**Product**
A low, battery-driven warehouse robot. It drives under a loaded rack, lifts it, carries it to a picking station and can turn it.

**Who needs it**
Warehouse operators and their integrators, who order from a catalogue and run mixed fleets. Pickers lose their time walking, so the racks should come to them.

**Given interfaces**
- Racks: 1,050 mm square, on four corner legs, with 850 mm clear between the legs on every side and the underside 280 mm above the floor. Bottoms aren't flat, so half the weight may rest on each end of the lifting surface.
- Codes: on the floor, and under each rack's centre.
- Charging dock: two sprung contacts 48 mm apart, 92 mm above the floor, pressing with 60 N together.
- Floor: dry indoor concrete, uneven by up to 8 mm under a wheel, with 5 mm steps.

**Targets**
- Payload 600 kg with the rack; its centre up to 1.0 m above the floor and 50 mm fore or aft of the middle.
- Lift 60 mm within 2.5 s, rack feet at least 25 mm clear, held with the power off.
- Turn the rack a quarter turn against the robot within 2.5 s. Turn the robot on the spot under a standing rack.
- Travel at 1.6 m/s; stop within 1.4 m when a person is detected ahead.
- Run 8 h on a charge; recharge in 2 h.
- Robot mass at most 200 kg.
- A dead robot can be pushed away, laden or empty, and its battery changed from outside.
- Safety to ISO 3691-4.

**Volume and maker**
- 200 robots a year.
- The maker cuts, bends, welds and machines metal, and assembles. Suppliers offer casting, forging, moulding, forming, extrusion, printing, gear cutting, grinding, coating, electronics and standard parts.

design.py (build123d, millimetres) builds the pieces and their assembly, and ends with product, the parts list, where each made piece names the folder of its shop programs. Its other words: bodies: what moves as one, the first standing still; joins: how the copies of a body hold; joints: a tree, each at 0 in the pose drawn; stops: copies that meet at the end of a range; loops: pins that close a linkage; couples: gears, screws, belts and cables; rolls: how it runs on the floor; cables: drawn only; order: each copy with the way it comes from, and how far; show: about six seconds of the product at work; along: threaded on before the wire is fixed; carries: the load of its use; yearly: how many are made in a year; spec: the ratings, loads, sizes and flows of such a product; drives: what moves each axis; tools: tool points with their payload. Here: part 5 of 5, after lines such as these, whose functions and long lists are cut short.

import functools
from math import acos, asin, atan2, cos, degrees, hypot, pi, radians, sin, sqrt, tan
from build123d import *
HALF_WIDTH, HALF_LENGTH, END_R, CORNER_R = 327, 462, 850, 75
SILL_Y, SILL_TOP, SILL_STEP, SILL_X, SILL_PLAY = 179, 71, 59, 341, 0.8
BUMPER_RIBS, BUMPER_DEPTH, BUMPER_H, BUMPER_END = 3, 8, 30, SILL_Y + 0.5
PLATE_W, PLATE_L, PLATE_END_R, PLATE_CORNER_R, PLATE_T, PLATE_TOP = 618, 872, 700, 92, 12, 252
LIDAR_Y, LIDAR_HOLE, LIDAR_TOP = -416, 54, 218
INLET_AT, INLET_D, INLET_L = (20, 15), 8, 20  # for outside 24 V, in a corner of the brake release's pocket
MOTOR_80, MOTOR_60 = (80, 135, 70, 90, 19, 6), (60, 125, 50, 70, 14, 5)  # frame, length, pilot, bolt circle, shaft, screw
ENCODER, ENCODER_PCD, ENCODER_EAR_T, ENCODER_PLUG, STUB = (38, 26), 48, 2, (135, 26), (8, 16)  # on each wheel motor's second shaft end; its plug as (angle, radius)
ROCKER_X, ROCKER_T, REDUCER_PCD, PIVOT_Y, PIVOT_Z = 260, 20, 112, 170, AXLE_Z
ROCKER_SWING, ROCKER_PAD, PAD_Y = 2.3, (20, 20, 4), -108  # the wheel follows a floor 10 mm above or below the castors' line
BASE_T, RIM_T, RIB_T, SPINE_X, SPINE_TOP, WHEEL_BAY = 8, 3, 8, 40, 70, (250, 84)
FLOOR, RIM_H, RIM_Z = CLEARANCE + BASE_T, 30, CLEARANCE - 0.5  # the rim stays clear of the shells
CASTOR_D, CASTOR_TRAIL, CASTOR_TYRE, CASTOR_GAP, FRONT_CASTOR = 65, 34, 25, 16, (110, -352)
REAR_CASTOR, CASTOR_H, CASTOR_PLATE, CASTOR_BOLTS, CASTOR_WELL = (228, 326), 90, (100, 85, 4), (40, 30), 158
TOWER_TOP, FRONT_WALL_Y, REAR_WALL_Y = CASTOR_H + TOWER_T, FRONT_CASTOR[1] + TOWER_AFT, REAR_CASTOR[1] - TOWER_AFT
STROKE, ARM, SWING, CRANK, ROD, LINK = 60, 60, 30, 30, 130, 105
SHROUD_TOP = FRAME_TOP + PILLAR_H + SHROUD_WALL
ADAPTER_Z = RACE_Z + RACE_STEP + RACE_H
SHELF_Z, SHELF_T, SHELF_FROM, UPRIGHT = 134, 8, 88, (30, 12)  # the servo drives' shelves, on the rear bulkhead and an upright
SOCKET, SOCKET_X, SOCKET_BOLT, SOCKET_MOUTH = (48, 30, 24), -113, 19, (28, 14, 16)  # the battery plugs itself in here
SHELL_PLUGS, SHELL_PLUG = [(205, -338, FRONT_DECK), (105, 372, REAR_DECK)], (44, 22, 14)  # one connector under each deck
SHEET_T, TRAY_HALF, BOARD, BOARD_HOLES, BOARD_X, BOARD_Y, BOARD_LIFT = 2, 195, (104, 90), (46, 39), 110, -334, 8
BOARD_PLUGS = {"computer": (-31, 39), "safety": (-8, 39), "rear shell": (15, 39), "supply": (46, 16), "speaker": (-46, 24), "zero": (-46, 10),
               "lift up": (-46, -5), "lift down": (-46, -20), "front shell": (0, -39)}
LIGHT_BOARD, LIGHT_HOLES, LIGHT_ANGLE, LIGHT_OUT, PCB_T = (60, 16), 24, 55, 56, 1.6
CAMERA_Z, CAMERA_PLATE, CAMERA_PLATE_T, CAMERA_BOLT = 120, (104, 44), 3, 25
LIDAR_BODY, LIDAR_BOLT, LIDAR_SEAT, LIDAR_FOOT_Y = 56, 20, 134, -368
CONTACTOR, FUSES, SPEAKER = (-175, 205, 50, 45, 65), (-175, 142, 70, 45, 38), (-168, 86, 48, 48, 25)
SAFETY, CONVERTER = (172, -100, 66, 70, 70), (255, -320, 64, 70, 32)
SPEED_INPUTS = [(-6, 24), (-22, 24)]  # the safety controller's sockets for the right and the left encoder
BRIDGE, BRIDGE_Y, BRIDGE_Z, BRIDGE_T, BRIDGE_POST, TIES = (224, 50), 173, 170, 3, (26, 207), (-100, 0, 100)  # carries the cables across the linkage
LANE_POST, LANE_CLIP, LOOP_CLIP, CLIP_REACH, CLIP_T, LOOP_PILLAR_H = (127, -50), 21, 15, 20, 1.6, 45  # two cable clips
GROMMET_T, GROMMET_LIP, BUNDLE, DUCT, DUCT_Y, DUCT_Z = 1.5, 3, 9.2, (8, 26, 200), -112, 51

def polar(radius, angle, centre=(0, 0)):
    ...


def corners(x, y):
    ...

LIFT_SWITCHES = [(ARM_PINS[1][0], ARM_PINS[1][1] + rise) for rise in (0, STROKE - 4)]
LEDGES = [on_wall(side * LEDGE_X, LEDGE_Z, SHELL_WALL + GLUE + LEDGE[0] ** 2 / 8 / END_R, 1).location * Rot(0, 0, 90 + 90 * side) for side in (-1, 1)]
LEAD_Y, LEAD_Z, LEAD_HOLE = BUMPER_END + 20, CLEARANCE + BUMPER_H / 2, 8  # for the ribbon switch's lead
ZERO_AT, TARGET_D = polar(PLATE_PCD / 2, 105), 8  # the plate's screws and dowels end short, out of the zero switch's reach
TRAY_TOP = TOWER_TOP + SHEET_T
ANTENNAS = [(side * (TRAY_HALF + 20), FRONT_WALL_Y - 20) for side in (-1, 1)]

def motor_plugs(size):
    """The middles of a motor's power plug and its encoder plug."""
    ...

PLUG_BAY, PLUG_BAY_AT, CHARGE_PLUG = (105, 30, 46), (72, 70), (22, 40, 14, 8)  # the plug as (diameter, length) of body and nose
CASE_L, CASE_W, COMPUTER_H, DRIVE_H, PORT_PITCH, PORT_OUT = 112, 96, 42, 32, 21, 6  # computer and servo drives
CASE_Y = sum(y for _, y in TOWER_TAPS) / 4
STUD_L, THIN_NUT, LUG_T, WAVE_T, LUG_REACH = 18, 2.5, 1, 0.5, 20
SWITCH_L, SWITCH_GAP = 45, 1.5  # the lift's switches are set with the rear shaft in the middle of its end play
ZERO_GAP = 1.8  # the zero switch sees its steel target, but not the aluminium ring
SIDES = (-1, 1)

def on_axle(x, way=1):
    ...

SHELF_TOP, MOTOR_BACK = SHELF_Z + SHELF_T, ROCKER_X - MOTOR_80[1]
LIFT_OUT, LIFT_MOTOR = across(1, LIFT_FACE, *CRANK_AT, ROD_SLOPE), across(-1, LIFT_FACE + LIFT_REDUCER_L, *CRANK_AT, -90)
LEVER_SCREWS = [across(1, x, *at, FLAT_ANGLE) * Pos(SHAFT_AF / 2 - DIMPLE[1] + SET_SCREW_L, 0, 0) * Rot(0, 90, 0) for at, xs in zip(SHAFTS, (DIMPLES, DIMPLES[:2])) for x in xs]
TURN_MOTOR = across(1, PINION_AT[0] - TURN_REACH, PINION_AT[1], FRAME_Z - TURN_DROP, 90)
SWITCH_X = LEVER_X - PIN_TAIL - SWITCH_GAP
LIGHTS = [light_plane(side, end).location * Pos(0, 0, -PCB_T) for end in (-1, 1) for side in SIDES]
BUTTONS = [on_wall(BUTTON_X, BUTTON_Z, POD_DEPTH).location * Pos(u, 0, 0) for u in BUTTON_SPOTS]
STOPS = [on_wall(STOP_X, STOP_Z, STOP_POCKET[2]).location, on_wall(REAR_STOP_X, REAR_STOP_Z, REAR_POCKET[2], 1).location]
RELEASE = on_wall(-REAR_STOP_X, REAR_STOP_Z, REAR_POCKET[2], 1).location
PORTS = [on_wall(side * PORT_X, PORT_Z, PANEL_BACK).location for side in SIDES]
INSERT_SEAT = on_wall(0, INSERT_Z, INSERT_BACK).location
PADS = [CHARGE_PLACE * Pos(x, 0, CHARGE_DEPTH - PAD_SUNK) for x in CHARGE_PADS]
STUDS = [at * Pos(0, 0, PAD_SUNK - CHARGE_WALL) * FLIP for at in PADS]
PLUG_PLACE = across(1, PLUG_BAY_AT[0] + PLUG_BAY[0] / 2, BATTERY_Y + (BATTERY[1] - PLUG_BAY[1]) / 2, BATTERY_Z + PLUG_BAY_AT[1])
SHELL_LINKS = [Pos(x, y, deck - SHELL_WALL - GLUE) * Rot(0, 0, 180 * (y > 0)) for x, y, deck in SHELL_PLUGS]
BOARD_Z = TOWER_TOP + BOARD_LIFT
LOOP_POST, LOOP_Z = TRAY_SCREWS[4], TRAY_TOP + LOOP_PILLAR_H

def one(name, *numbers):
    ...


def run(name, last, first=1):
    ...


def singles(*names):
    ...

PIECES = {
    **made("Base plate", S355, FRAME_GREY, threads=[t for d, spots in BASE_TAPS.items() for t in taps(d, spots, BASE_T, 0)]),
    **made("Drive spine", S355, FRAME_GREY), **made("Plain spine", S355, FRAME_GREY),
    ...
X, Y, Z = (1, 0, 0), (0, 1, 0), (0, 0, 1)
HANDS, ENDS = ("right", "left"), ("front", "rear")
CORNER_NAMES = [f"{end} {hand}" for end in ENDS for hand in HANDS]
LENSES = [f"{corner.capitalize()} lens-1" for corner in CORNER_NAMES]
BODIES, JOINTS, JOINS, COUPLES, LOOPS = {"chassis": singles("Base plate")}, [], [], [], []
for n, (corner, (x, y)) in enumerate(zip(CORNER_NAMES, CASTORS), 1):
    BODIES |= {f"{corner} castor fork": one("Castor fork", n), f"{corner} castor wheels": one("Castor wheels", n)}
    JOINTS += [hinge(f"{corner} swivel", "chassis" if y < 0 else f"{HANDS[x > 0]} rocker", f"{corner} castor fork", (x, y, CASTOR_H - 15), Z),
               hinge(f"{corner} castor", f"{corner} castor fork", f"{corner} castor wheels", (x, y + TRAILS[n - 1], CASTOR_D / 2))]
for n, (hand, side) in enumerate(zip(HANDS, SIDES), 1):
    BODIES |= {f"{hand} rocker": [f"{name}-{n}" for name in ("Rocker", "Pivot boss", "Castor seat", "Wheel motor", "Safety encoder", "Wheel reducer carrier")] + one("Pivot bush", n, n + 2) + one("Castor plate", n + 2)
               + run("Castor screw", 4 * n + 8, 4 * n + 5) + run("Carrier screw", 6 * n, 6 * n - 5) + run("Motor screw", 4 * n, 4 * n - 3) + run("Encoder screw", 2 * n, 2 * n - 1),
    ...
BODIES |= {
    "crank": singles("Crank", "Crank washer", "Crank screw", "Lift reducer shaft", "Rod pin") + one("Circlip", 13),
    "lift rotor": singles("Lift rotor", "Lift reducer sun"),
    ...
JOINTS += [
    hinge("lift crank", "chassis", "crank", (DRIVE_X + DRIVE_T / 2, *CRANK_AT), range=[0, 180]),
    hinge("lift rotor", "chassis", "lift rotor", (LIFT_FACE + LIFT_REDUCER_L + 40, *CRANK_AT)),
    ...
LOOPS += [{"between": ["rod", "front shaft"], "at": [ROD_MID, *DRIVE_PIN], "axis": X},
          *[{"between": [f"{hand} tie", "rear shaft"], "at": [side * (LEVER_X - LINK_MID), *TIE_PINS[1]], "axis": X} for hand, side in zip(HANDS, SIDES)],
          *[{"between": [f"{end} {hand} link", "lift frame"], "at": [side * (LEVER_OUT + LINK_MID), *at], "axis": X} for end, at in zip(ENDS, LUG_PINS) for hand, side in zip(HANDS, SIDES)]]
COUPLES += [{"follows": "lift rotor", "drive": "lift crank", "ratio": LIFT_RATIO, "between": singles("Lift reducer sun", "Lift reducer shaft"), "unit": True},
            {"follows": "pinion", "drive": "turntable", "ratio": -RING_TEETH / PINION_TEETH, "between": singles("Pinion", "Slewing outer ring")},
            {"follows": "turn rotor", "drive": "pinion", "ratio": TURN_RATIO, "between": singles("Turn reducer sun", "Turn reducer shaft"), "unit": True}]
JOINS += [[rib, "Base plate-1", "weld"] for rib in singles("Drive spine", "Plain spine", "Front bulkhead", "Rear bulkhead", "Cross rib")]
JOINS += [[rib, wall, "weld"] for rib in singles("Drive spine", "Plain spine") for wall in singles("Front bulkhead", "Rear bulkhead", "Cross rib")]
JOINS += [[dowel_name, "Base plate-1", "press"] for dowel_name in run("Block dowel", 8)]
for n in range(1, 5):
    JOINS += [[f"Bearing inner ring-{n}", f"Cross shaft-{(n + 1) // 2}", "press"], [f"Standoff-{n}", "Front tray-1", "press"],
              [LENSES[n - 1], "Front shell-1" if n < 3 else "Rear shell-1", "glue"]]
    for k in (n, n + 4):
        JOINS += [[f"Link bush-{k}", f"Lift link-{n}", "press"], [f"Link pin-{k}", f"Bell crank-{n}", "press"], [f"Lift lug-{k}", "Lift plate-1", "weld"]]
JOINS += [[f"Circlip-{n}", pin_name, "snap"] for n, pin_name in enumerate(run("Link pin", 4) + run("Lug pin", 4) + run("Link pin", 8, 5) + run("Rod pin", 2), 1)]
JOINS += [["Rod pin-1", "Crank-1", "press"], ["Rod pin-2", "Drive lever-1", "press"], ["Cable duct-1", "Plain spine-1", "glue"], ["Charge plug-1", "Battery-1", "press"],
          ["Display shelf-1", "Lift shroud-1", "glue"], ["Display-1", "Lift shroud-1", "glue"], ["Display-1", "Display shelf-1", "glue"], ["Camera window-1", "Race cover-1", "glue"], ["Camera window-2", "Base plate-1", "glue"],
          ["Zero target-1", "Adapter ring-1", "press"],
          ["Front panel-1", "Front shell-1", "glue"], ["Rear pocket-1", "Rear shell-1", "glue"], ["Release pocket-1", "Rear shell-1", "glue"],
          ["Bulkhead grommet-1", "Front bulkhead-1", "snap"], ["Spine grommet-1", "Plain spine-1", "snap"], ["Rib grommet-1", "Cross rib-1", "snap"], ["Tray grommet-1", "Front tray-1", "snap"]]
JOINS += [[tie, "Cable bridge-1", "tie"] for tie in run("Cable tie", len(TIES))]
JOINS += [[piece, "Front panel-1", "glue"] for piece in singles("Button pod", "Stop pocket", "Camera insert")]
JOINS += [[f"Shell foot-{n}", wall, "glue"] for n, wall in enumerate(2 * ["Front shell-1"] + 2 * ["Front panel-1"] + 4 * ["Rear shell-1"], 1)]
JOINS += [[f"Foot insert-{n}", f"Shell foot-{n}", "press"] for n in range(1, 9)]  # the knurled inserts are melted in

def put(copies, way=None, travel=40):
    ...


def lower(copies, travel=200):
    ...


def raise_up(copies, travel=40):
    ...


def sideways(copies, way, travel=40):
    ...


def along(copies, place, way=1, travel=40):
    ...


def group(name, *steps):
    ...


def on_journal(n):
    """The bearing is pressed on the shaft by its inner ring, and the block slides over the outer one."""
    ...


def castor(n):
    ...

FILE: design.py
def drive_unit(n, side):
    name = f"{HANDS[n - 1]} drive"
    return [
        group(f"{name} wheel", put(one("Wheel rim", n)), {"put": one("Tread", n), "in_place": "poured"}),  # moulded over the rim
        group(name, put(one("Rocker", n)), sideways(one("Pivot boss", n), -side), raise_up(one("Castor seat", n)), sideways(one("Pivot bush", n), -side), sideways(one("Pivot bush", n + 2), side), *castor(n + 2),
              sideways([f"Wheel reducer {part}-{n}" for part in ("carrier", "hub", "sun")], side), sideways(run("Carrier screw", 6 * n, 6 * n - 5), -side),
              sideways(one("Wheel motor", n) + one("Wheel rotor", n), -side, 60), sideways(run("Motor screw", 4 * n, 4 * n - 3), -side, 150),
              sideways(one("Safety encoder", n) + one("Safety encoder hub", n), -side), sideways(run("Encoder screw", 2 * n, 2 * n - 1), -side),
              sideways([f"@{name} wheel"], side, 60), sideways(run("Wheel screw", 6 * n, 6 * n - 5), side),
              sideways(one("Wheel cover", n), side), sideways(run("Cover screw", 12 * n, 12 * n - 11), side)),
        lower([f"@{name}"]), sideways(one("Pivot pin", n), side, 100),
        group(f"{name} screw", put(one("Pivot screw", n)), sideways(one("Pivot washer", n), side)), {"put": [f"@{name} screw"], "path": [[-22 * side, 0, 0], [0, 0, 120]]},
        group(f"{name} stop", put(one("Rocker stop", n)), raise_up(one("Rocker pad", 2 * n), 60)), lower([f"@{name} stop"]), lower(run("Rocker stop screw", 2 * n, 2 * n - 1))]


def bushed(name, link_copy, bushes, way):
    return group(name, put([link_copy]), sideways(bushes, way))


def cross_shaft(n):
    """Pins are pressed into the loose levers; these slide on the shaft, and the links on the pins."""
    name, ready, steps = f"{ENDS[n - 1]} shaft", [], []
    if n == 1:
        ready += [group("drive lever", put(singles("Drive lever")), sideways(one("Rod pin", 2), -1))]
        steps += [sideways(["@drive lever"], 1, 130)]
    for k, side in zip((2 * n - 1, 2 * n), SIDES):
        ready += [group(f"bell crank {k}", put(one("Bell crank", k)), sideways(one("Link pin", k), side), sideways(one("Link pin", k + 4), -side)), bushed(f"link {k}", f"Lift link-{k}", one("Link bush", k, k + 4), -side)]
        steps += [sideways([f"@bell crank {k}"], side, 80), sideways([f"@link {k}"], side), sideways(one("Circlip", k), side, 10), *on_journal(k)]
    screws = along(run("Lever screw", 2 * n + 1, 3 * n - 2), LEVER_SCREWS[0], 1, 20)
    return [*ready, group(name, put(one("Cross shaft", n)), *steps, screws), lower([f"@{name}"]), raise_up(run("Block screw", 4 * n, 4 * n - 3))]


def shell_steps(n):
    """Lenses with their boards, and the feet, are bonded into a shell from below."""
    steps = []
    for k in (2 * n - 1, 2 * n):
        steps += [raise_up([LENSES[k - 1]]), along(one("Light board", k), LIGHTS[k - 1], -1), along(run("Light screw", 2 * k, 2 * k - 1), LIGHTS[k - 1], -1)]
    return [*steps, raise_up(one("Shell socket", n) + one("Shell plug", n), 150), raise_up(run("Shell foot", 4 * n, 4 * n - 3), 60), raise_up(run("Foot insert", 4 * n, 4 * n - 3))]


def stop_steps(n):
    return [put(one("Stop collar", n), (0, SIDES[n - 1], 0)), along(one("Stop button", n), STOPS[n - 1], 1, 60), along(one("Stop nut", n), STOPS[n - 1], -1)]


ORDER = [
    put(singles("Base plate")), lower(singles("Front bulkhead", "Rear bulkhead")), lower(singles("Drive spine", "Plain spine")), lower(singles("Cross rib")),
    lower(run("Stringer", 2) + run("Pivot cheek", 2) + run("Battery runner", 2) + run("Upright", 2) + run("Castor tower", 2)), lower(run("Chassis rim", 2), 60),
    *castor(1), *castor(2), lower(run("Block dowel", 8), 20), lower(one("Rocker pad", 1, 3) + one("Camera window", 2)),
    put(singles("Bulkhead grommet", "Rib grommet"), Y, 20), sideways(singles("Spine grommet", "Cable duct"), 1, 20), sideways(one("Lead bush", 1), -1, 10), sideways(one("Lead bush", 2), 1, 10),
    *[sideways(one("Sill A", n) + one("Sill B", 3 - n), side) for n, side in ((1, 1), (2, -1))], *[{"put": run("Sill screw", 4 * n, 4 * n - 3), "path": [[-12 * side, 0, 0], [0, 0, 120]]} for n, side in enumerate(SIDES, 1)],
    *[put(one(name, n), (0, end, 0), 320) for name in ("Ribbon switch", "Bumper") for n, end in ((1, -1), (2, 1))],
    *drive_unit(1, -1), *drive_unit(2, 1),
    *[step for n in (1, 2) for step in (group(f"guide {n}", put(one("Guide tower", n)), lower(one("Guide bush", n), 100), lower(one("Buffer", n), 30)), lower([f"@guide {n}"]))], lower(run("Guide tower screw", 8)),
    lower(singles("Contactor", "Fuse block", "Speaker", "Safety controller", "Converter 12 V", "Converter 24 V")), lower(run("Unit screw", 12)),
    group("lift gearmotor", put(singles("Lift reducer", "Lift reducer shaft", "Lift reducer sun")), sideways(singles("Lift motor", "Lift rotor"), 1, 60), sideways(run("Motor screw", 12, 9), 1, 150)),
    {"put": ["@lift gearmotor"], "path": [[40, 0, 0], [0, 0, 160]]}, sideways(run("Lift reducer screw", 4), -1, 30),
    group("crank", put(singles("Crank")), sideways(singles("Rod pin"), -1, 50)),
    {"put": ["@crank"], "path": [[-25, 0, 0], [0, 0, 160]]}, sideways(singles("Crank washer"), -1, 20), sideways(singles("Crank screw"), -1, 35),
    {"put": run("Proximity switch", 2), "path": [[-30, 0, 0], [0, 0, 0.1]]}, sideways(run("Switch nut", 2), 1, 25), sideways(one("Switch nut", 3, 4), -1, 30),
    *cross_shaft(1), *cross_shaft(2),
    *[step for n, side in zip((1, 2), SIDES) for step in (
        bushed(f"tie {n}", f"Tie link-{n}", one("Link bush", n + 8, n + 10), side), {"put": [f"@tie {n}"], "path": [[-16 * side, 0, 0], [0, 0, 100]]}, sideways(one("Circlip", n + 8, n + 10), -side, 10))],
    bushed("rod", "Rod-1", run("Rod bush", 2), 1), {"put": ["@rod"], "path": [[-22, 0, 0], [0, 0, 120]]}, sideways(one("Circlip", 13, 14), -1, 10),
    group("cameras", put(singles("Camera plate")), raise_up(one("Code camera", 1)), lower(one("Code camera", 2), 40), lower(run("Camera bolt", 2), 40), raise_up(run("Camera nut", 2))),
    lower(["@cameras"]), lower(run("Camera plate screw", 2), 60),
    lower(run("Cable post", 3)), raise_up(run("Post screw", 7, 5)), lower(singles("Cable bridge", "Lane clip")), lower(run("Bridge screw", 3)), {"put": run("Cable tie", len(TIES)), "in_place": "tied"},
    lower(run("Drive plate", 2) + singles("Battery socket")), lower(run("Shelf screw", 6) + run("Upright screw", 4) + run("Socket screw", 2)), lower(run("Servo drive", 2)), lower(run("Drive screw", 8)),
    group("turn gearmotor", put(singles("Turn reducer", "Turn reducer shaft", "Turn reducer sun")), sideways(singles("Turn motor", "Turn rotor"), -1, 60), sideways(run("Turn motor screw", 4), -1, 140)),
    group("lift frame", put(singles("Lift plate")), raise_up(run("Lift lug", 8)), raise_up(run("Guide rod", 2)), lower(run("Guide rod washer", 2), 20), lower(run("Guide rod screw", 2), 40),
          raise_up(["@turn gearmotor"]), lower(run("Turn reducer screw", 4), 40), lower(singles("Slewing inner ring", "Slewing outer ring"), 40), lower(run("Race screw", 8), 50),
          lower(singles("Pinion"), 40), lower(singles("Pinion washer"), 20), lower(singles("Pinion screw"), 30), raise_up(one("Proximity switch", 3), 50), lower(one("Switch nut", 5), 40), raise_up(one("Switch nut", 6), 20), lower(run("Pillar", 4), 20)),
    lower(["@lift frame"]),  # the rear guide rod's screw is only snug until now
    *[step for n, (end, side) in enumerate(corners(1, 1), 1) for step in (
        group(f"lug pin {n}", put(one("Lug pin", n)), sideways(one("Lug shim", n), -side, 50)),
        {"put": [f"@lug pin {n}"], "path": [[45 * side, 0, 0], *[[0, -80 * end, 0]] * (end == side), [110 * side, 0, 0], [0, 0, 120]]},
        {"put": one("Circlip", n + 4), "path": [[-3.26 * side, 0, 0], [0, 0, 10], [-55 * side, 0, 0], [0, -60 * end, 0], [0, 0, 120]]})],
    group("lidar", put(singles("Lidar bracket")), lower(singles("Lidar"), 20), raise_up(run("Lidar screw", 4), 15)),
    group("tray", put(singles("Front tray")), lower(singles("Tray grommet"), 20), raise_up(run("Standoff", 4), 20), raise_up(run("Clinch nut", 2), 20), lower(run("Antenna", 2), 20), raise_up(run("Antenna nut", 2), 20),
          lower(singles("Control board"), 20), lower(run("Board screw", 4), 20), lower(["@lidar"], 20), lower(run("Lidar bracket screw", 2), 20)),
    lower(["@tray"]), lower(singles("Computer")), lower(run("Computer screw", 4) + run("Tray screw", 3) + singles("Loop pillar")), lower(singles("Loop clip")), lower(singles("Loop clip screw")),
    lower(run("Guard post", 4)), raise_up(run("Post screw", 4)), lower(singles("Inner guard"), 100), lower(run("Guard screw", 4), 30),
    group("front shell", put(singles("Front shell")), put(singles("Front panel"), Y, 60), put(singles("Button pod", "Stop pocket", "Camera insert"), Y),
          along(singles("Depth camera"), INSERT_SEAT, -1), along(run("Depth camera screw", 2), INSERT_SEAT, -1), *[along(one("Range sensor", n), PORTS[n - 1], -1) for n in (1, 2)],
          *[along([f"Push button-{n}", ring], BUTTONS[0]) for n, ring in enumerate(singles("Blue ring") + run("White ring", 2), 1)], along(run("Button nut", 3), BUTTONS[0], -1),
          *stop_steps(1), *shell_steps(1)),
    group("rear shell", put(singles("Rear shell")), put(singles("Rear pocket", "Release pocket") + run("Hatch ledge", 2), (0, -1, 0)), *stop_steps(2),
          along(singles("Brake release switch"), RELEASE, 1, 60), along(singles("Release nut"), RELEASE, -1),
          along(singles("Release inlet"), RELEASE, 1, 60), along(singles("Inlet nut"), RELEASE, -1), *shell_steps(2)),
    {"put": ["@front shell"], "path": [[0, 0, 45], [0, -60, 0], [0, 0, 200]]}, lower(["@rear shell"]), raise_up(run("Foot washer", 8)), raise_up(run("Foot screw", 8)),
    lower(singles("Race cover"), 60), lower(run("Race cover screw", 4), 60), lower(singles("Camera window"), 60),
    group("adapter", put(singles("Adapter ring")), lower(singles("Zero target") + run("Plate dowel", 2), 30)), lower(["@adapter"], 40), lower(run("Adapter screw", 12), 40),
    group("shroud", put(singles("Lift shroud")), put(singles("Display shelf"), (0, -1, 0)), lower(singles("Display"), 30)),
    lower(["@shroud"], 100), lower(run("Shroud screw", 4), 30), lower(singles("Top plate"), 40), lower(run("Plate screw", 6), 30),
    # The battery goes in last, and comes out again with the lift down and no power, after the hatch and the charge bar
    put(singles("Battery"), Y, 240), put(run("Battery screw", 2), Y),
    group("charge contacts", put(singles("Charge block")), along(run("Charge pad", 2), PADS[0]), *[along(run(name, 2), STUDS[0]) for name in ("Pad back nut", "Charge lug", "Pad washer", "Pad nut")],
          along(singles("Stud cover"), STUDS[0]), along(singles("Charge bar"), STUDS[0]), put(run("Charge block screw", 2), Y)),

    put(["@charge contacts"], Y), put(run("Charge bar screw", 4), Y), {"put": singles("Charge plug"), "path": [[-10, 0, 0], [0, 80, 0]]},
    put(singles("Battery hatch"), Y), *[along(run("Hatch screw", 2 * n, 2 * n - 1), LEDGES[n - 1], 1, 20) for n in (1, 2)]]


def cable(d, colour, *points):
    """A lead along straight runs with round bends; a point that isn't on the chassis ends in its body's name."""
    spots, bodies = [Vector(p[:3]) for p in points], [p[3] if len(p) > 3 else "chassis" for p in points]
    runs = [b - a for a, b in zip(spots, spots[1:])]
    ways, through = [r.normalized() for r in runs], []
    wish = [0, *[5 * d * tan(radians(a.get_angle(b)) / 2) for a, b in zip(ways, ways[1:])], 0]
    share = [min(1, 0.96 * r.length / max(a + b, 0.1)) for r, a, b in zip(runs, wish, wish[1:])]
    for k, (spot, body) in enumerate(zip(spots, bodies)):
        cut = wish[k] * min(share[max(k - 1, 0):k + 1])
        sides = [(spot - ways[k - 1] * cut, ways[k - 1])] * (k > 0) + [(spot + way * cut, way) for way in ways[k:k + 1]]
        through += [[body, [round(c, 1) for c in at], [round(c, 3) for c in way]] for at, way in sides]
    return {"d": d, "finish": f"{colour} rubber", "through": through}


def port(x, y, z, way, reach):
    """The last two points of a lead that goes into a socket which looks along way, in x and y."""
    return [(x + way[0] * reach, y + way[1] * reach, z), (x, y, z)]


def drive_port(side, end, k, reach):
    """Socket k, counted from the middle outward, at the front (-1) or rear (1) of a servo drive."""
    return port(side * (REAR_CASTOR[0] + k * PORT_PITCH), REAR_CASTOR[1] - CASE_Y + end * (CASE_W / 2 + PORT_OUT), SHELF_TOP + DRIVE_H / 2 - 2, (0, end), reach)


def computer_port(side, k, reach):
    """Socket k on the computer's right (-1), its front (0) or its left (1)."""
    x, y = (side * (CASE_L / 2 + PORT_OUT), k * PORT_PITCH) if side else (k * PORT_PITCH, -CASE_W / 2 - PORT_OUT)
    return port(x - FRONT_CASTOR[0], y + FRONT_CASTOR[1] + CASE_Y, TRAY_TOP + COMPUTER_H / 2 - 2, (side, abs(side) - 1), reach)


def battery_port(x, reach, up=0):
    return port(SOCKET_X + x, REAR_WALL_Y - SOCKET[1], SHELF_Z + SOCKET[2] / 2 + up, (0, -1), reach)


def terminal(x, y, z, top):
    """The last two points of a lead that comes down on a terminal."""
    return [(x, y, top), (x, y, z)]


def board_plug(name, top):
    x, y = BOARD_PLUGS[name]
    return terminal(BOARD_X + x, BOARD_Y + y, BOARD_Z + PCB_T, top)


def on_unit(size, along_x, top, side=1):
    return terminal(side * size[0] + along_x, size[1], FLOOR + size[4], top)


def behind(place, *points):
    return [tuple((place * Pos(*p)).position) for p in points]


def shell_link(n, way, x, reach):
    """Into the connector under deck n: into its socket (-1) from the shell, or into its plug (1) from the chassis."""
    return behind(SHELL_LINKS[n], *[(x, way * (SHELL_PLUG[1] + r), -SHELL_PLUG[2] / 2) for r in (reach, 0)])


def plugged(place, size, k, face, way, reach, *body):
    """The first two points of a motor's lead, which leaves plug k at face and runs on along way."""
    start = (place * Pos(motor_plugs(size)[k])).position + Vector(face)
    return [(*start, *body), (*(start + Vector(way) * reach), *body)]


def from_encoder(n, reach):
    """The first two points of the lead of safety encoder n."""
    angle, radius = ENCODER_PLUG
    return [(*spot, f"{HANDS[n]} rocker") for spot in behind(on_axle(MOTOR_BACK)[n], *[(*polar(radius + r, angle), -ENCODER[1] / 2) for r in (0, reach)])]


def speed_input(n, top):
    x, y = SPEED_INPUTS[n]
    return terminal(SAFETY[0] + x, SAFETY[1] + y, FLOOR + SAFETY[4], top)


def keel(k, y0, y1):
    """Through the cable duct, as lead k from its floor."""
    return [(DUCT[0] / 2 - SPINE_X, y, DUCT_Z + (k - 2) * 4.6) for y in (y0, y1)]


def back(points):
    return points[::-1]


def lane(k, y0, y1):
    """Through the lane clip, as one of six leads round a seventh."""
    x, z = polar(7.4 * (k > 0), 60 * k, (LANE_POST[0] + CLIP_REACH, BRIDGE_Z - LANE_CLIP / 2))
    return [(x, y0, z), (x, y1, z)]


def on_bridge(y, d, x0, x1):
    return [(x, y, BRIDGE_Z + BRIDGE_T + d / 2) for x in (x0, x1)]


def loop_end(up, x0, x1):
    """From the lift frame's slack loop through the loop clip."""
    return [(x, LOOP_POST[1] + CLIP_REACH, LOOP_Z + CLIP_T + LOOP_CLIP / 2 + up) for x in (x0, x1)]


(RIGHT_MOTOR, LEFT_MOTOR), LIFTED = on_axle(ROCKER_X), "lift frame"

# 48 V, 60 A: battery (management board, own fuse) > battery socket > fuse block, 60 A > contactor > both servo drives, on flat twin cables of 10 and 6 mm2.
#   The blue button's second contact switches the battery's management board, and with it the robot, on and off.
#   Charging, 30 A: the two pads on the charge bar > charge plug > the battery's rear socket, which its management board keeps dead until the robot has docked.
# 24 V, 5 A: fuse block, 10 A > 24 V converter > the safety controller's terminals, and on, unswitched, to the drives' logic; through its delayed relays to the four brakes; 2.3 A in all;
#   and from the same converter > control board, 2 A fuse > sensors, lights, speaker, safety controller, laser scanner and contactor coil, 0.9 A in all.
# 12 V, 5 A: fuse block, 10 A > 12 V converter > computer > depth camera, both code cameras and display, each on one cable with its data.
# Servo drive-1 runs the right wheel (20 A, 60 A peak) and the turn motor (11 A), Servo drive-2 the left wheel and the lift motor (16 A). Each motor has an orange
#   cable for its phases and its brake, 4 x 2.5 + 2 x 0.5 mm2 (the turn motor 4 x 1.5), and a green one for its encoder. CAN runs computer > control board > safety controller > drives > battery.
# Each wheel also has a safety encoder, on a violet cable of its own to the safety controller's speed monitor, which feeds it and takes speed and direction from it alone.
# Both stop buttons, both ribbon switches and the laser scanner's two OSSD outputs are inputs of the safety controller. It selects the scanner's protective field by the speed,
#   always long enough for laden braking: 1.4 m at 1.5 m/s and 1.55 m at 1.6. It limits reversing, which is only for docking, to 0.3 m/s. A trip is a safe stop 1: the drives brake at 1.5 m/s2 (laden at 1.3, from at most 1.5 m/s), into the battery or their
#   resistors; at standstill, or after 1.3 s, safe torque off and the contactor drop, and the holding brakes close.
# Brake release, 24 V 1 A: the battery's auxiliary output, live with the robot off or the pack too flat to drive > battery socket > rear shell's connector > release switch >
#   both drives' release inputs > the two wheel brakes, on brown cables. Its break contacts lie in the rear stop button's loop, so the drives stay off while the robot is pushed.
#   Outside 24 V reaches the release switch through the inlet beside it, whose break contact parts the battery's auxiliary output while a plug is in.
# The control board reads the push buttons, the range sensors and the three proximity switches (lift down, lift up, plate at zero),
#   and switches the four light boards and the speaker. The antennas hang on the computer. The drives lose their heat into the chassis; there is no fan.
# Each shell's leads end in one connector under its deck; the chassis's leads to it, and the depth camera's, lie in a loop, so that the shell can be lifted and unplugged.
# The leads along the left side are tied to the guard posts, and those in the shells to their walls
CABLES = [
    # Supply
    cable(9, "red", *back(battery_port(10, 38)), (-121, 161, 139), *on_unit(FUSES, 4, 123)),
    cable(9, "red", *back(on_unit(FUSES, -14, 128)), *on_unit(CONTACTOR, -17, 128)),
    cable(7, "red", *back(on_unit(CONTACTOR, -7, 153)), *drive_port(-1, -1, -2, 19)),
    cable(7, "red", *back(on_unit(CONTACTOR, 6, 163)), *on_bridge(180, 7, -134, 178), *drive_port(1, -1, -2, 40)),
    cable(5, "red", *behind(STUDS[1], (0, -LUG_REACH, THIN_NUT + 3), (0, -56, THIN_NUT + 3)), (9, 440, 126), *behind(PLUG_PLACE, (0, -3, -74), (0, -3, -CHARGE_PLUG[1]))),
    cable(5, "black", *behind(STUDS[0], (0, -LUG_REACH, THIN_NUT + 3), (0, -52, THIN_NUT + 3)), *behind(PLUG_PLACE, (0, 3, -84), (0, 3, -CHARGE_PLUG[1]))),
    cable(5, "red", *back(on_unit(FUSES, -26, 110)), (-235, 99, 112), (-239, 11, 157), (-239, -94, 106), (-236, -151, 40), (-231, -260, 38), (-269, -272, 39), (-302, -282, 61), (-303, -317, 90), *on_unit(CONVERTER, -15, 88, -1)),
    cable(5, "red", *back(on_unit(CONVERTER, 14, 114, -1)), *computer_port(-1, 0, 47)),
    cable(5, "red", *back(on_unit(FUSES, 24, 163)), *on_bridge(152, 5, -122, 133), *lane(2, 112, -151), (151, -200, 168), (157, -254, 160), (229, -281, 150), *on_unit(CONVERTER, 14, 133)),
    cable(5, "red", *back(on_unit(CONVERTER, -14, 125)), *board_plug("supply", 125)),
    cable(5, "red", *back(on_unit(CONVERTER, 0, 138)), (199, -263, 141), (162, -256, 154), (155, -226, 159), (150, -160, 150), *on_unit(SAFETY, -24, 137)),
    # Motors
    cable(11, "orange", *plugged(RIGHT_MOTOR, MOTOR_80, 0, (0, 8, 10), Y, 50, "right rocker"), (-209, 119, 146), *drive_port(-1, -1, 1, 60)),
    cable(5, "green", *plugged(RIGHT_MOTOR, MOTOR_80, 1, (0, 8, 10), Y, 47, "right rocker"), (-203, 109, 157), (-252, 168, 149), *drive_port(-1, -1, 2, 40)),
    cable(11, "orange", *plugged(LEFT_MOTOR, MOTOR_80, 0, (0, 8, 10), Y, 17, "left rocker"), (173, 49, 172), (269, 64, 140), *drive_port(1, -1, 1, 60)),
    cable(5, "green", *plugged(LEFT_MOTOR, MOTOR_80, 1, (0, 8, 10), Y, 34, "left rocker"), (233, 56, 111), (249, 145, 127), *drive_port(1, -1, 2, 49)),
    cable(11, "orange", *plugged(LIFT_MOTOR, MOTOR_80, 0, (0, -10, 8), Z, 45), (254, -149, 166), (251, 70, 159), *drive_port(1, -1, 0, 90)),
    cable(5, "green", *plugged(LIFT_MOTOR, MOTOR_80, 1, (0, -10, 8), Z, 43), (234, -170, 158), (233, 90, 162), *drive_port(1, -1, -1, 40)),
    cable(9, "orange", *plugged(TURN_MOTOR, MOTOR_60, 0, (0, -14, 0), (0, -1, 0), 33, LIFTED), (-236, -345, 149), *loop_end(-2.5, -168, 96), *lane(0, -299, 159), *on_bridge(168, 9, 119, -198), *drive_port(-1, -1, -1, 60)),
    cable(5, "green", *plugged(TURN_MOTOR, MOTOR_60, 1, (0, -14, 0), (0, -1, 0), 30, LIFTED), (-262, -340, 157), *loop_end(4.6, -179, 76), *lane(3, -289, 153), *on_bridge(159, 5, 119, -188), *drive_port(-1, -1, 0, 62)),
    # Safety chain and CAN
    cable(3, "grey", *back(on_unit(SAFETY, -17, 148)), *lane(4, -75, 110), (133, 183, 152), *on_bridge(187, 3, 121, -124), *on_unit(CONTACTOR, 17, 163)),
    cable(5, "grey", *back(on_unit(SAFETY, -10, 144)), *lane(5, -75, 140), (150, 250, 151), (154, 345, 157), (154, 394, 177), *drive_port(1, 1, -2, 29)),
    cable(5, "grey", *back(drive_port(1, 1, -1, 42)), (140, 421, 171), (-170, 421, 171), *drive_port(-1, 1, -1, 43)),
    cable(3, "grey", *back(drive_port(-1, 1, -2, 11)), (-166, 377, 156), (-155, 300, 151), (-149, 203, 149), *battery_port(-16, 16)),
    cable(4, "yellow", *back(on_unit(SAFETY, -3, 150)), *lane(6, -72, 128), (147, 234, 160), (126, 269, 167), (-57, 313, 165), (-60, 339, 163), (47, 332, 181), *shell_link(1, 1, 8, 16)),
    cable(3, "yellow", *back(on_unit(SAFETY, 4, 158)), *lane(1, -69, 149), *on_bridge(193, 3, 136, -155), (-230, 199, 135), (-301, 199, 132), *port(-HALF_WIDTH, LEAD_Y, LEAD_Z, (1, 0), 22)),
    cable(3, "yellow", *back(on_unit(SAFETY, 26, 117)), (217, -134, 117), (219, -152, 43), *port(HALF_WIDTH, -LEAD_Y, LEAD_Z, (-1, 0), 85)),
    cable(4, "yellow", *back(on_unit(SAFETY, 21, 149)), (203, -260, 155), (290, -256, 140), (290, -300, 140), (224, -271, 167), *shell_link(0, 1, 0, 38)),
    cable(5, "yellow", *back(on_unit(SAFETY, 15, 149)), (176, -262, 163), (169, -383, 150), *port(LIDAR_BODY / 2, LIDAR_Y, LIDAR_SEAT + 16, (1, 0), 60)),
    cable(5, "grey", *back(on_unit(SAFETY, 9, 153)), (171, -251, 148), (152, -288, 134), *board_plug("safety", 134)),
    cable(3, "blue", *back(battery_port(-6, 14)), (-61, 222, 171), (-21, 221, 120), (-17, 213, 49), (-15, 56, 48), (-31, 34, 47), *keel(0, 10, -224), (-11, -257, 50), (-10, -319, 54), (-7, -320, 138), (60, -274, 149), (280, -261, 150), (276, -291, 143), *shell_link(0, 1, -10, 37)),
    cable(4, "grey", *back(computer_port(1, 1, 30)), (40, -300, 133), *board_plug("computer", 127)),
    cable(6, "grey", *back(board_plug("front shell", 138)), (270, -385, 138), (280, -285, 128), (227, -267, 149), *shell_link(0, 1, 10, 39)),
    cable(4, "white", *back(board_plug("rear shell", 123)), (167, -266, 138), (200, -247, 149), (218, -165, 156), (209, -19, 149), (213, 151, 151), (162, 237, 159), (155, 282, 164), (-32, 310, 165), (-38, 343, 163), (54, 334, 174), *shell_link(1, 1, -8, 25)),
    cable(5, "violet", *from_encoder(0, 30), (-71, 62, 116), (-30, 50, 103), (85, 50, 103), (91, 0, 130), (96, -65, 137), *speed_input(0, 137)),
    cable(5, "violet", *from_encoder(1, 18), (110, -45, 150), (113, -78, 150), *speed_input(1, 128)),
    # Brake release
    cable(3, "brown", *back(battery_port(-11, 14, 7)), (-124, 206, 175), (-122, 262, 163), (-100, 300, 163), (-85, 347, 163), (40, 347, 168), *shell_link(1, 1, 16, 12)),
    cable(3, "brown", *back(drive_port(1, 1, 0, 14)), (200, 377, 175), (161, 350, 174), (150, 303, 167), (91, 303, 163), (-10, 317, 163), (-12, 338, 164), (81, 325, 163), *shell_link(1, 1, -16, 32)),
    cable(3, "brown", *back(drive_port(1, 1, 1, 14)), (235, 378, 177), (164, 378, 179), (125, 378, 164), (-130, 378, 163), (-205, 376, 174), *drive_port(-1, 1, 0, 14)),
    # Sensors
    cable(4, "black", *back(computer_port(0, 1, 21)), (-59, -415, 149), *port(-LIDAR_BODY / 2, LIDAR_Y, LIDAR_SEAT + 16, (-1, 0), 20)),
    cable(4, "black", *back(computer_port(0, -1, 16)), (-215, -405, 112), (-215, -402, 85), (-33, -401, 87), *behind(INSERT_SEAT, (-25, 0, -38), (-25, 0, -20))),
    cable(4, "black", *back(computer_port(1, 0, 20)), (-26, -264, 105), (-25, -70, 112), *port(-13, -20, CAMERA_Z - 12, (0, -1), 20)),
    cable(4, "black", *back(computer_port(1, -1, 16)), (-30, -262, 135), (-26, -70, 136), *port(-13, -20, CAMERA_Z + 16, (0, -1), 10)),
    cable(4, "black", (22, -282, SHROUD_TOP - 5, LIFTED), (22, -282, 185, LIFTED), (10, -300, 118), (-30, -298, 118), (-45, -283, 151), (-191, -287, 139), *computer_port(-1, 1, 19)),
    cable(3, "black", *back(terminal(*ANTENNAS[0], TOWER_TOP - 6, 79)), (-238, -343, 83), (-237, -358, 116), *computer_port(-1, -1, 30)),
    cable(3, "black", *back(terminal(*ANTENNAS[1], TOWER_TOP - 6, 79)), (207, -397, 79), (198, -401, 119), (-40, -405, 121), *computer_port(0, 0, 20)),
    cable(3, "black", *back(port(SWITCH_X - SWITCH_L, *LIFT_SWITCHES[0], (-1, 0), 37)), (-22, 56, 63), (-26, 26, 53), *keel(1, 9, -224), (-10, -256, 56), (-4, -319, 59), (-1, -323, 124), *board_plug("lift down", 125)),
    cable(3, "black", *back(port(SWITCH_X - SWITCH_L, *LIFT_SWITCHES[1], (-1, 0), 37)), (-22, 67, 67), (-31, 30, 59), *keel(3, 10, -224), (-6, -257, 66), (8, -319, 69), (11, -323, 130), *board_plug("lift up", 129)),
    cable(3, "black", (*ZERO_AT, ADAPTER_Z - ZERO_GAP - SWITCH_L, LIFTED), (*ZERO_AT, 166, LIFTED), (-32, 226, 162, LIFTED), (-8, 226, 112), (-8, 156, 112), (-17, 70, 71), (-32, 33, 63), *keel(4, 10, -224), (-5, -256, 72), (13, -314, 75), (17, -316, 135), *board_plug("zero", 134)),
    cable(4, "white", *back(port(SPEAKER[0] + SPEAKER[2] / 2, SPEAKER[1], 44, (1, 0), 30)), (-70, 80, 51), (-12, 80, 51), (-12, 45, 55), (-34, 30, 51), *keel(2, 5, -225), (-8, -256, 61), (2, -310, 61), (2, -310, 123), *board_plug("speaker", 123)),
    # In the front shell
    cable(3, "blue", *behind(BUTTONS[0], (0, 0, -26), (0, 0, -45)), (-59, -409, 84), (89, -419, 81), (176, -401, 142), *shell_link(0, -1, -19, 21)),
    cable(3, "grey", *behind(BUTTONS[0], (0, 7.5, -22), (0, 26, -22)), (-60, -424, 89), (89, -424, 87), (182, -404, 141), *shell_link(0, -1, -14, 21)),
    cable(3, "grey", *behind(BUTTONS[1], (0, 7.5, -22), (0, 22, -22)), (-64, -436, 91), (86, -416, 93), (183, -402, 149), *shell_link(0, -1, -9, 23)),
    cable(3, "grey", *behind(BUTTONS[2], (0, 7.5, -22), (0, 21, -22)), (-59, -415, 92), (87, -415, 89), (187, -407, 150), *shell_link(0, -1, -4, 21)),
    cable(4, "yellow", *behind(STOPS[0], (0, 11, -19), (0, 43, -19)), (204, -398, 146), *shell_link(0, -1, 0.5, 23)),
    cable(3, "black", *behind(PORTS[0], (0, 0, -16), (0, 0, -26)), (-170, -400, 76), (-59, -412, 77), (90, -412, 77), (202, -397, 112), *shell_link(0, -1, 5, 22)),
    cable(4, "white", *behind(LIGHTS[0], (0, 0, 0), (0, 0, -15)), (-173, -401, 72), (-59, -402, 72), (89, -402, 74), (206, -395, 106), *shell_link(0, -1, 9.5, 22)),
    cable(3, "black", *behind(PORTS[1], (0, 0, -16), (0, 0, -28)), (225, -391, 140), *shell_link(0, -1, 14, 22)),
    cable(4, "white", *behind(LIGHTS[1], (0, 0, 0), (0, 0, -16)), (245, -377, 140), *shell_link(0, -1, 19, 18)),
    # In the rear shell
    cable(4, "yellow", *behind(STOPS[1], (0, 11, -19), (0, 57, -19)), (-150, 429, 178), (60, 429, 176), *shell_link(1, -1, 12, 22)),
    cable(4, "brown", *behind(RELEASE, (0, 11, -19), (0, 60, -19)), (160, 404, 176), *shell_link(1, -1, -18, 16)),
    cable(2.5, "brown", *behind(RELEASE, (INLET_AT[0], INLET_AT[1] - INLET_D / 2, -17), (INLET_AT[0], 0, -17), (11, 0, -17))),
    cable(4, "white", *behind(LIGHTS[2], (0, 0, 0), (0, 0, -13)), (-279, 373, 169), (-160, 414, 179), (63, 416, 165), *shell_link(1, -1, 0, 22)),
    cable(4, "white", *behind(LIGHTS[3], (0, 0, 0), (0, 0, -12)), (261, 376, 168), (160, 414, 177), *shell_link(1, -1, -12, 19))]

product = {
    "name": "Under-ride lifting warehouse robot, 600 kg",
    "yearly": 200,
    "pieces": PIECES, "bodies": BODIES, "joins": JOINS, "joints": JOINTS, "loops": LOOPS, "couples": COUPLES,
    "stops": [{"joint": f"{hand} rocker", "at": at, "between": [f"Rocker-{n}", f"Rocker pad-{2 * n - k}"]} for n, hand in enumerate(HANDS, 1) for k, at in ((1, ROCKER_SWING), (0, -ROCKER_SWING))],
    "drives": [*[{"joint": f"{hand} wheel", "by": [f"Wheel motor-{n}", f"Wheel rotor-{n}"], "rated": 36, "peak": 100, "speed": 1020, "brake": True} for n, hand in enumerate(HANDS, 1)],
               {"joint": "lift crank", "by": singles("Lift motor", "Lift rotor"), "rated": 300, "peak": 450, "speed": 90, "brake": True},
               {"joint": "turntable", "by": singles("Turn motor", "Turn rotor"), "rated": 300, "peak": 500, "speed": 60, "brake": True}],
    "tools": [{"on": "Top plate-1", "at": [0, 0, PLATE_TOP], "payload_kg": 600}],
    "carries": [{"on": singles("Top plate"), "newtons": 5900}],
    "rolls": {"along": [0, -1, 0], "wheels": [[f"{hand} wheel", f"Tread-{n}"] for n, hand in enumerate(HANDS, 1)] + [[f"{corner} castor", f"Castor wheels-{n}"] for n, corner in enumerate(CORNER_NAMES, 1)]},
    "cables": CABLES,
    "order": ORDER,
    "show": [{"move": {"roll": 500}, "seconds": 1.2}, {"move": {"lift crank": 180}, "seconds": 2}, {"move": {"turntable": 90}, "seconds": 1.5},
             {"move": {"roll": 1000, "turntable": 0}, "seconds": 1.5}, {"move": {"lift crank": 0}, "seconds": 2}],
    "spec": {"grams": 160000,
             "size": [2 * SILL_X, 2 * (HALF_LENGTH + BUMPER_DEPTH), PLATE_TOP], "volts": 48, "watts": 180, "run_hours": 8, "ip": 20,
             "work": [{"drive": "lift crank", "by": "motor", "out": "lift", "travel": STROKE, "newtons": 5900, "rated": 300000}],
             "loads": [{"joint": "lift crank", "newton_metres": 225}, {"joint": "turntable", "newton_metres": 300},
                       *[{"on": "Top plate-1", "newtons": 2950, "way": [0, 0, -1], "at": [0, end * (PLATE_L / 2 - 50), PLATE_TOP]} for end in SIDES]]}}  # half of the rack stands on each end of the plate
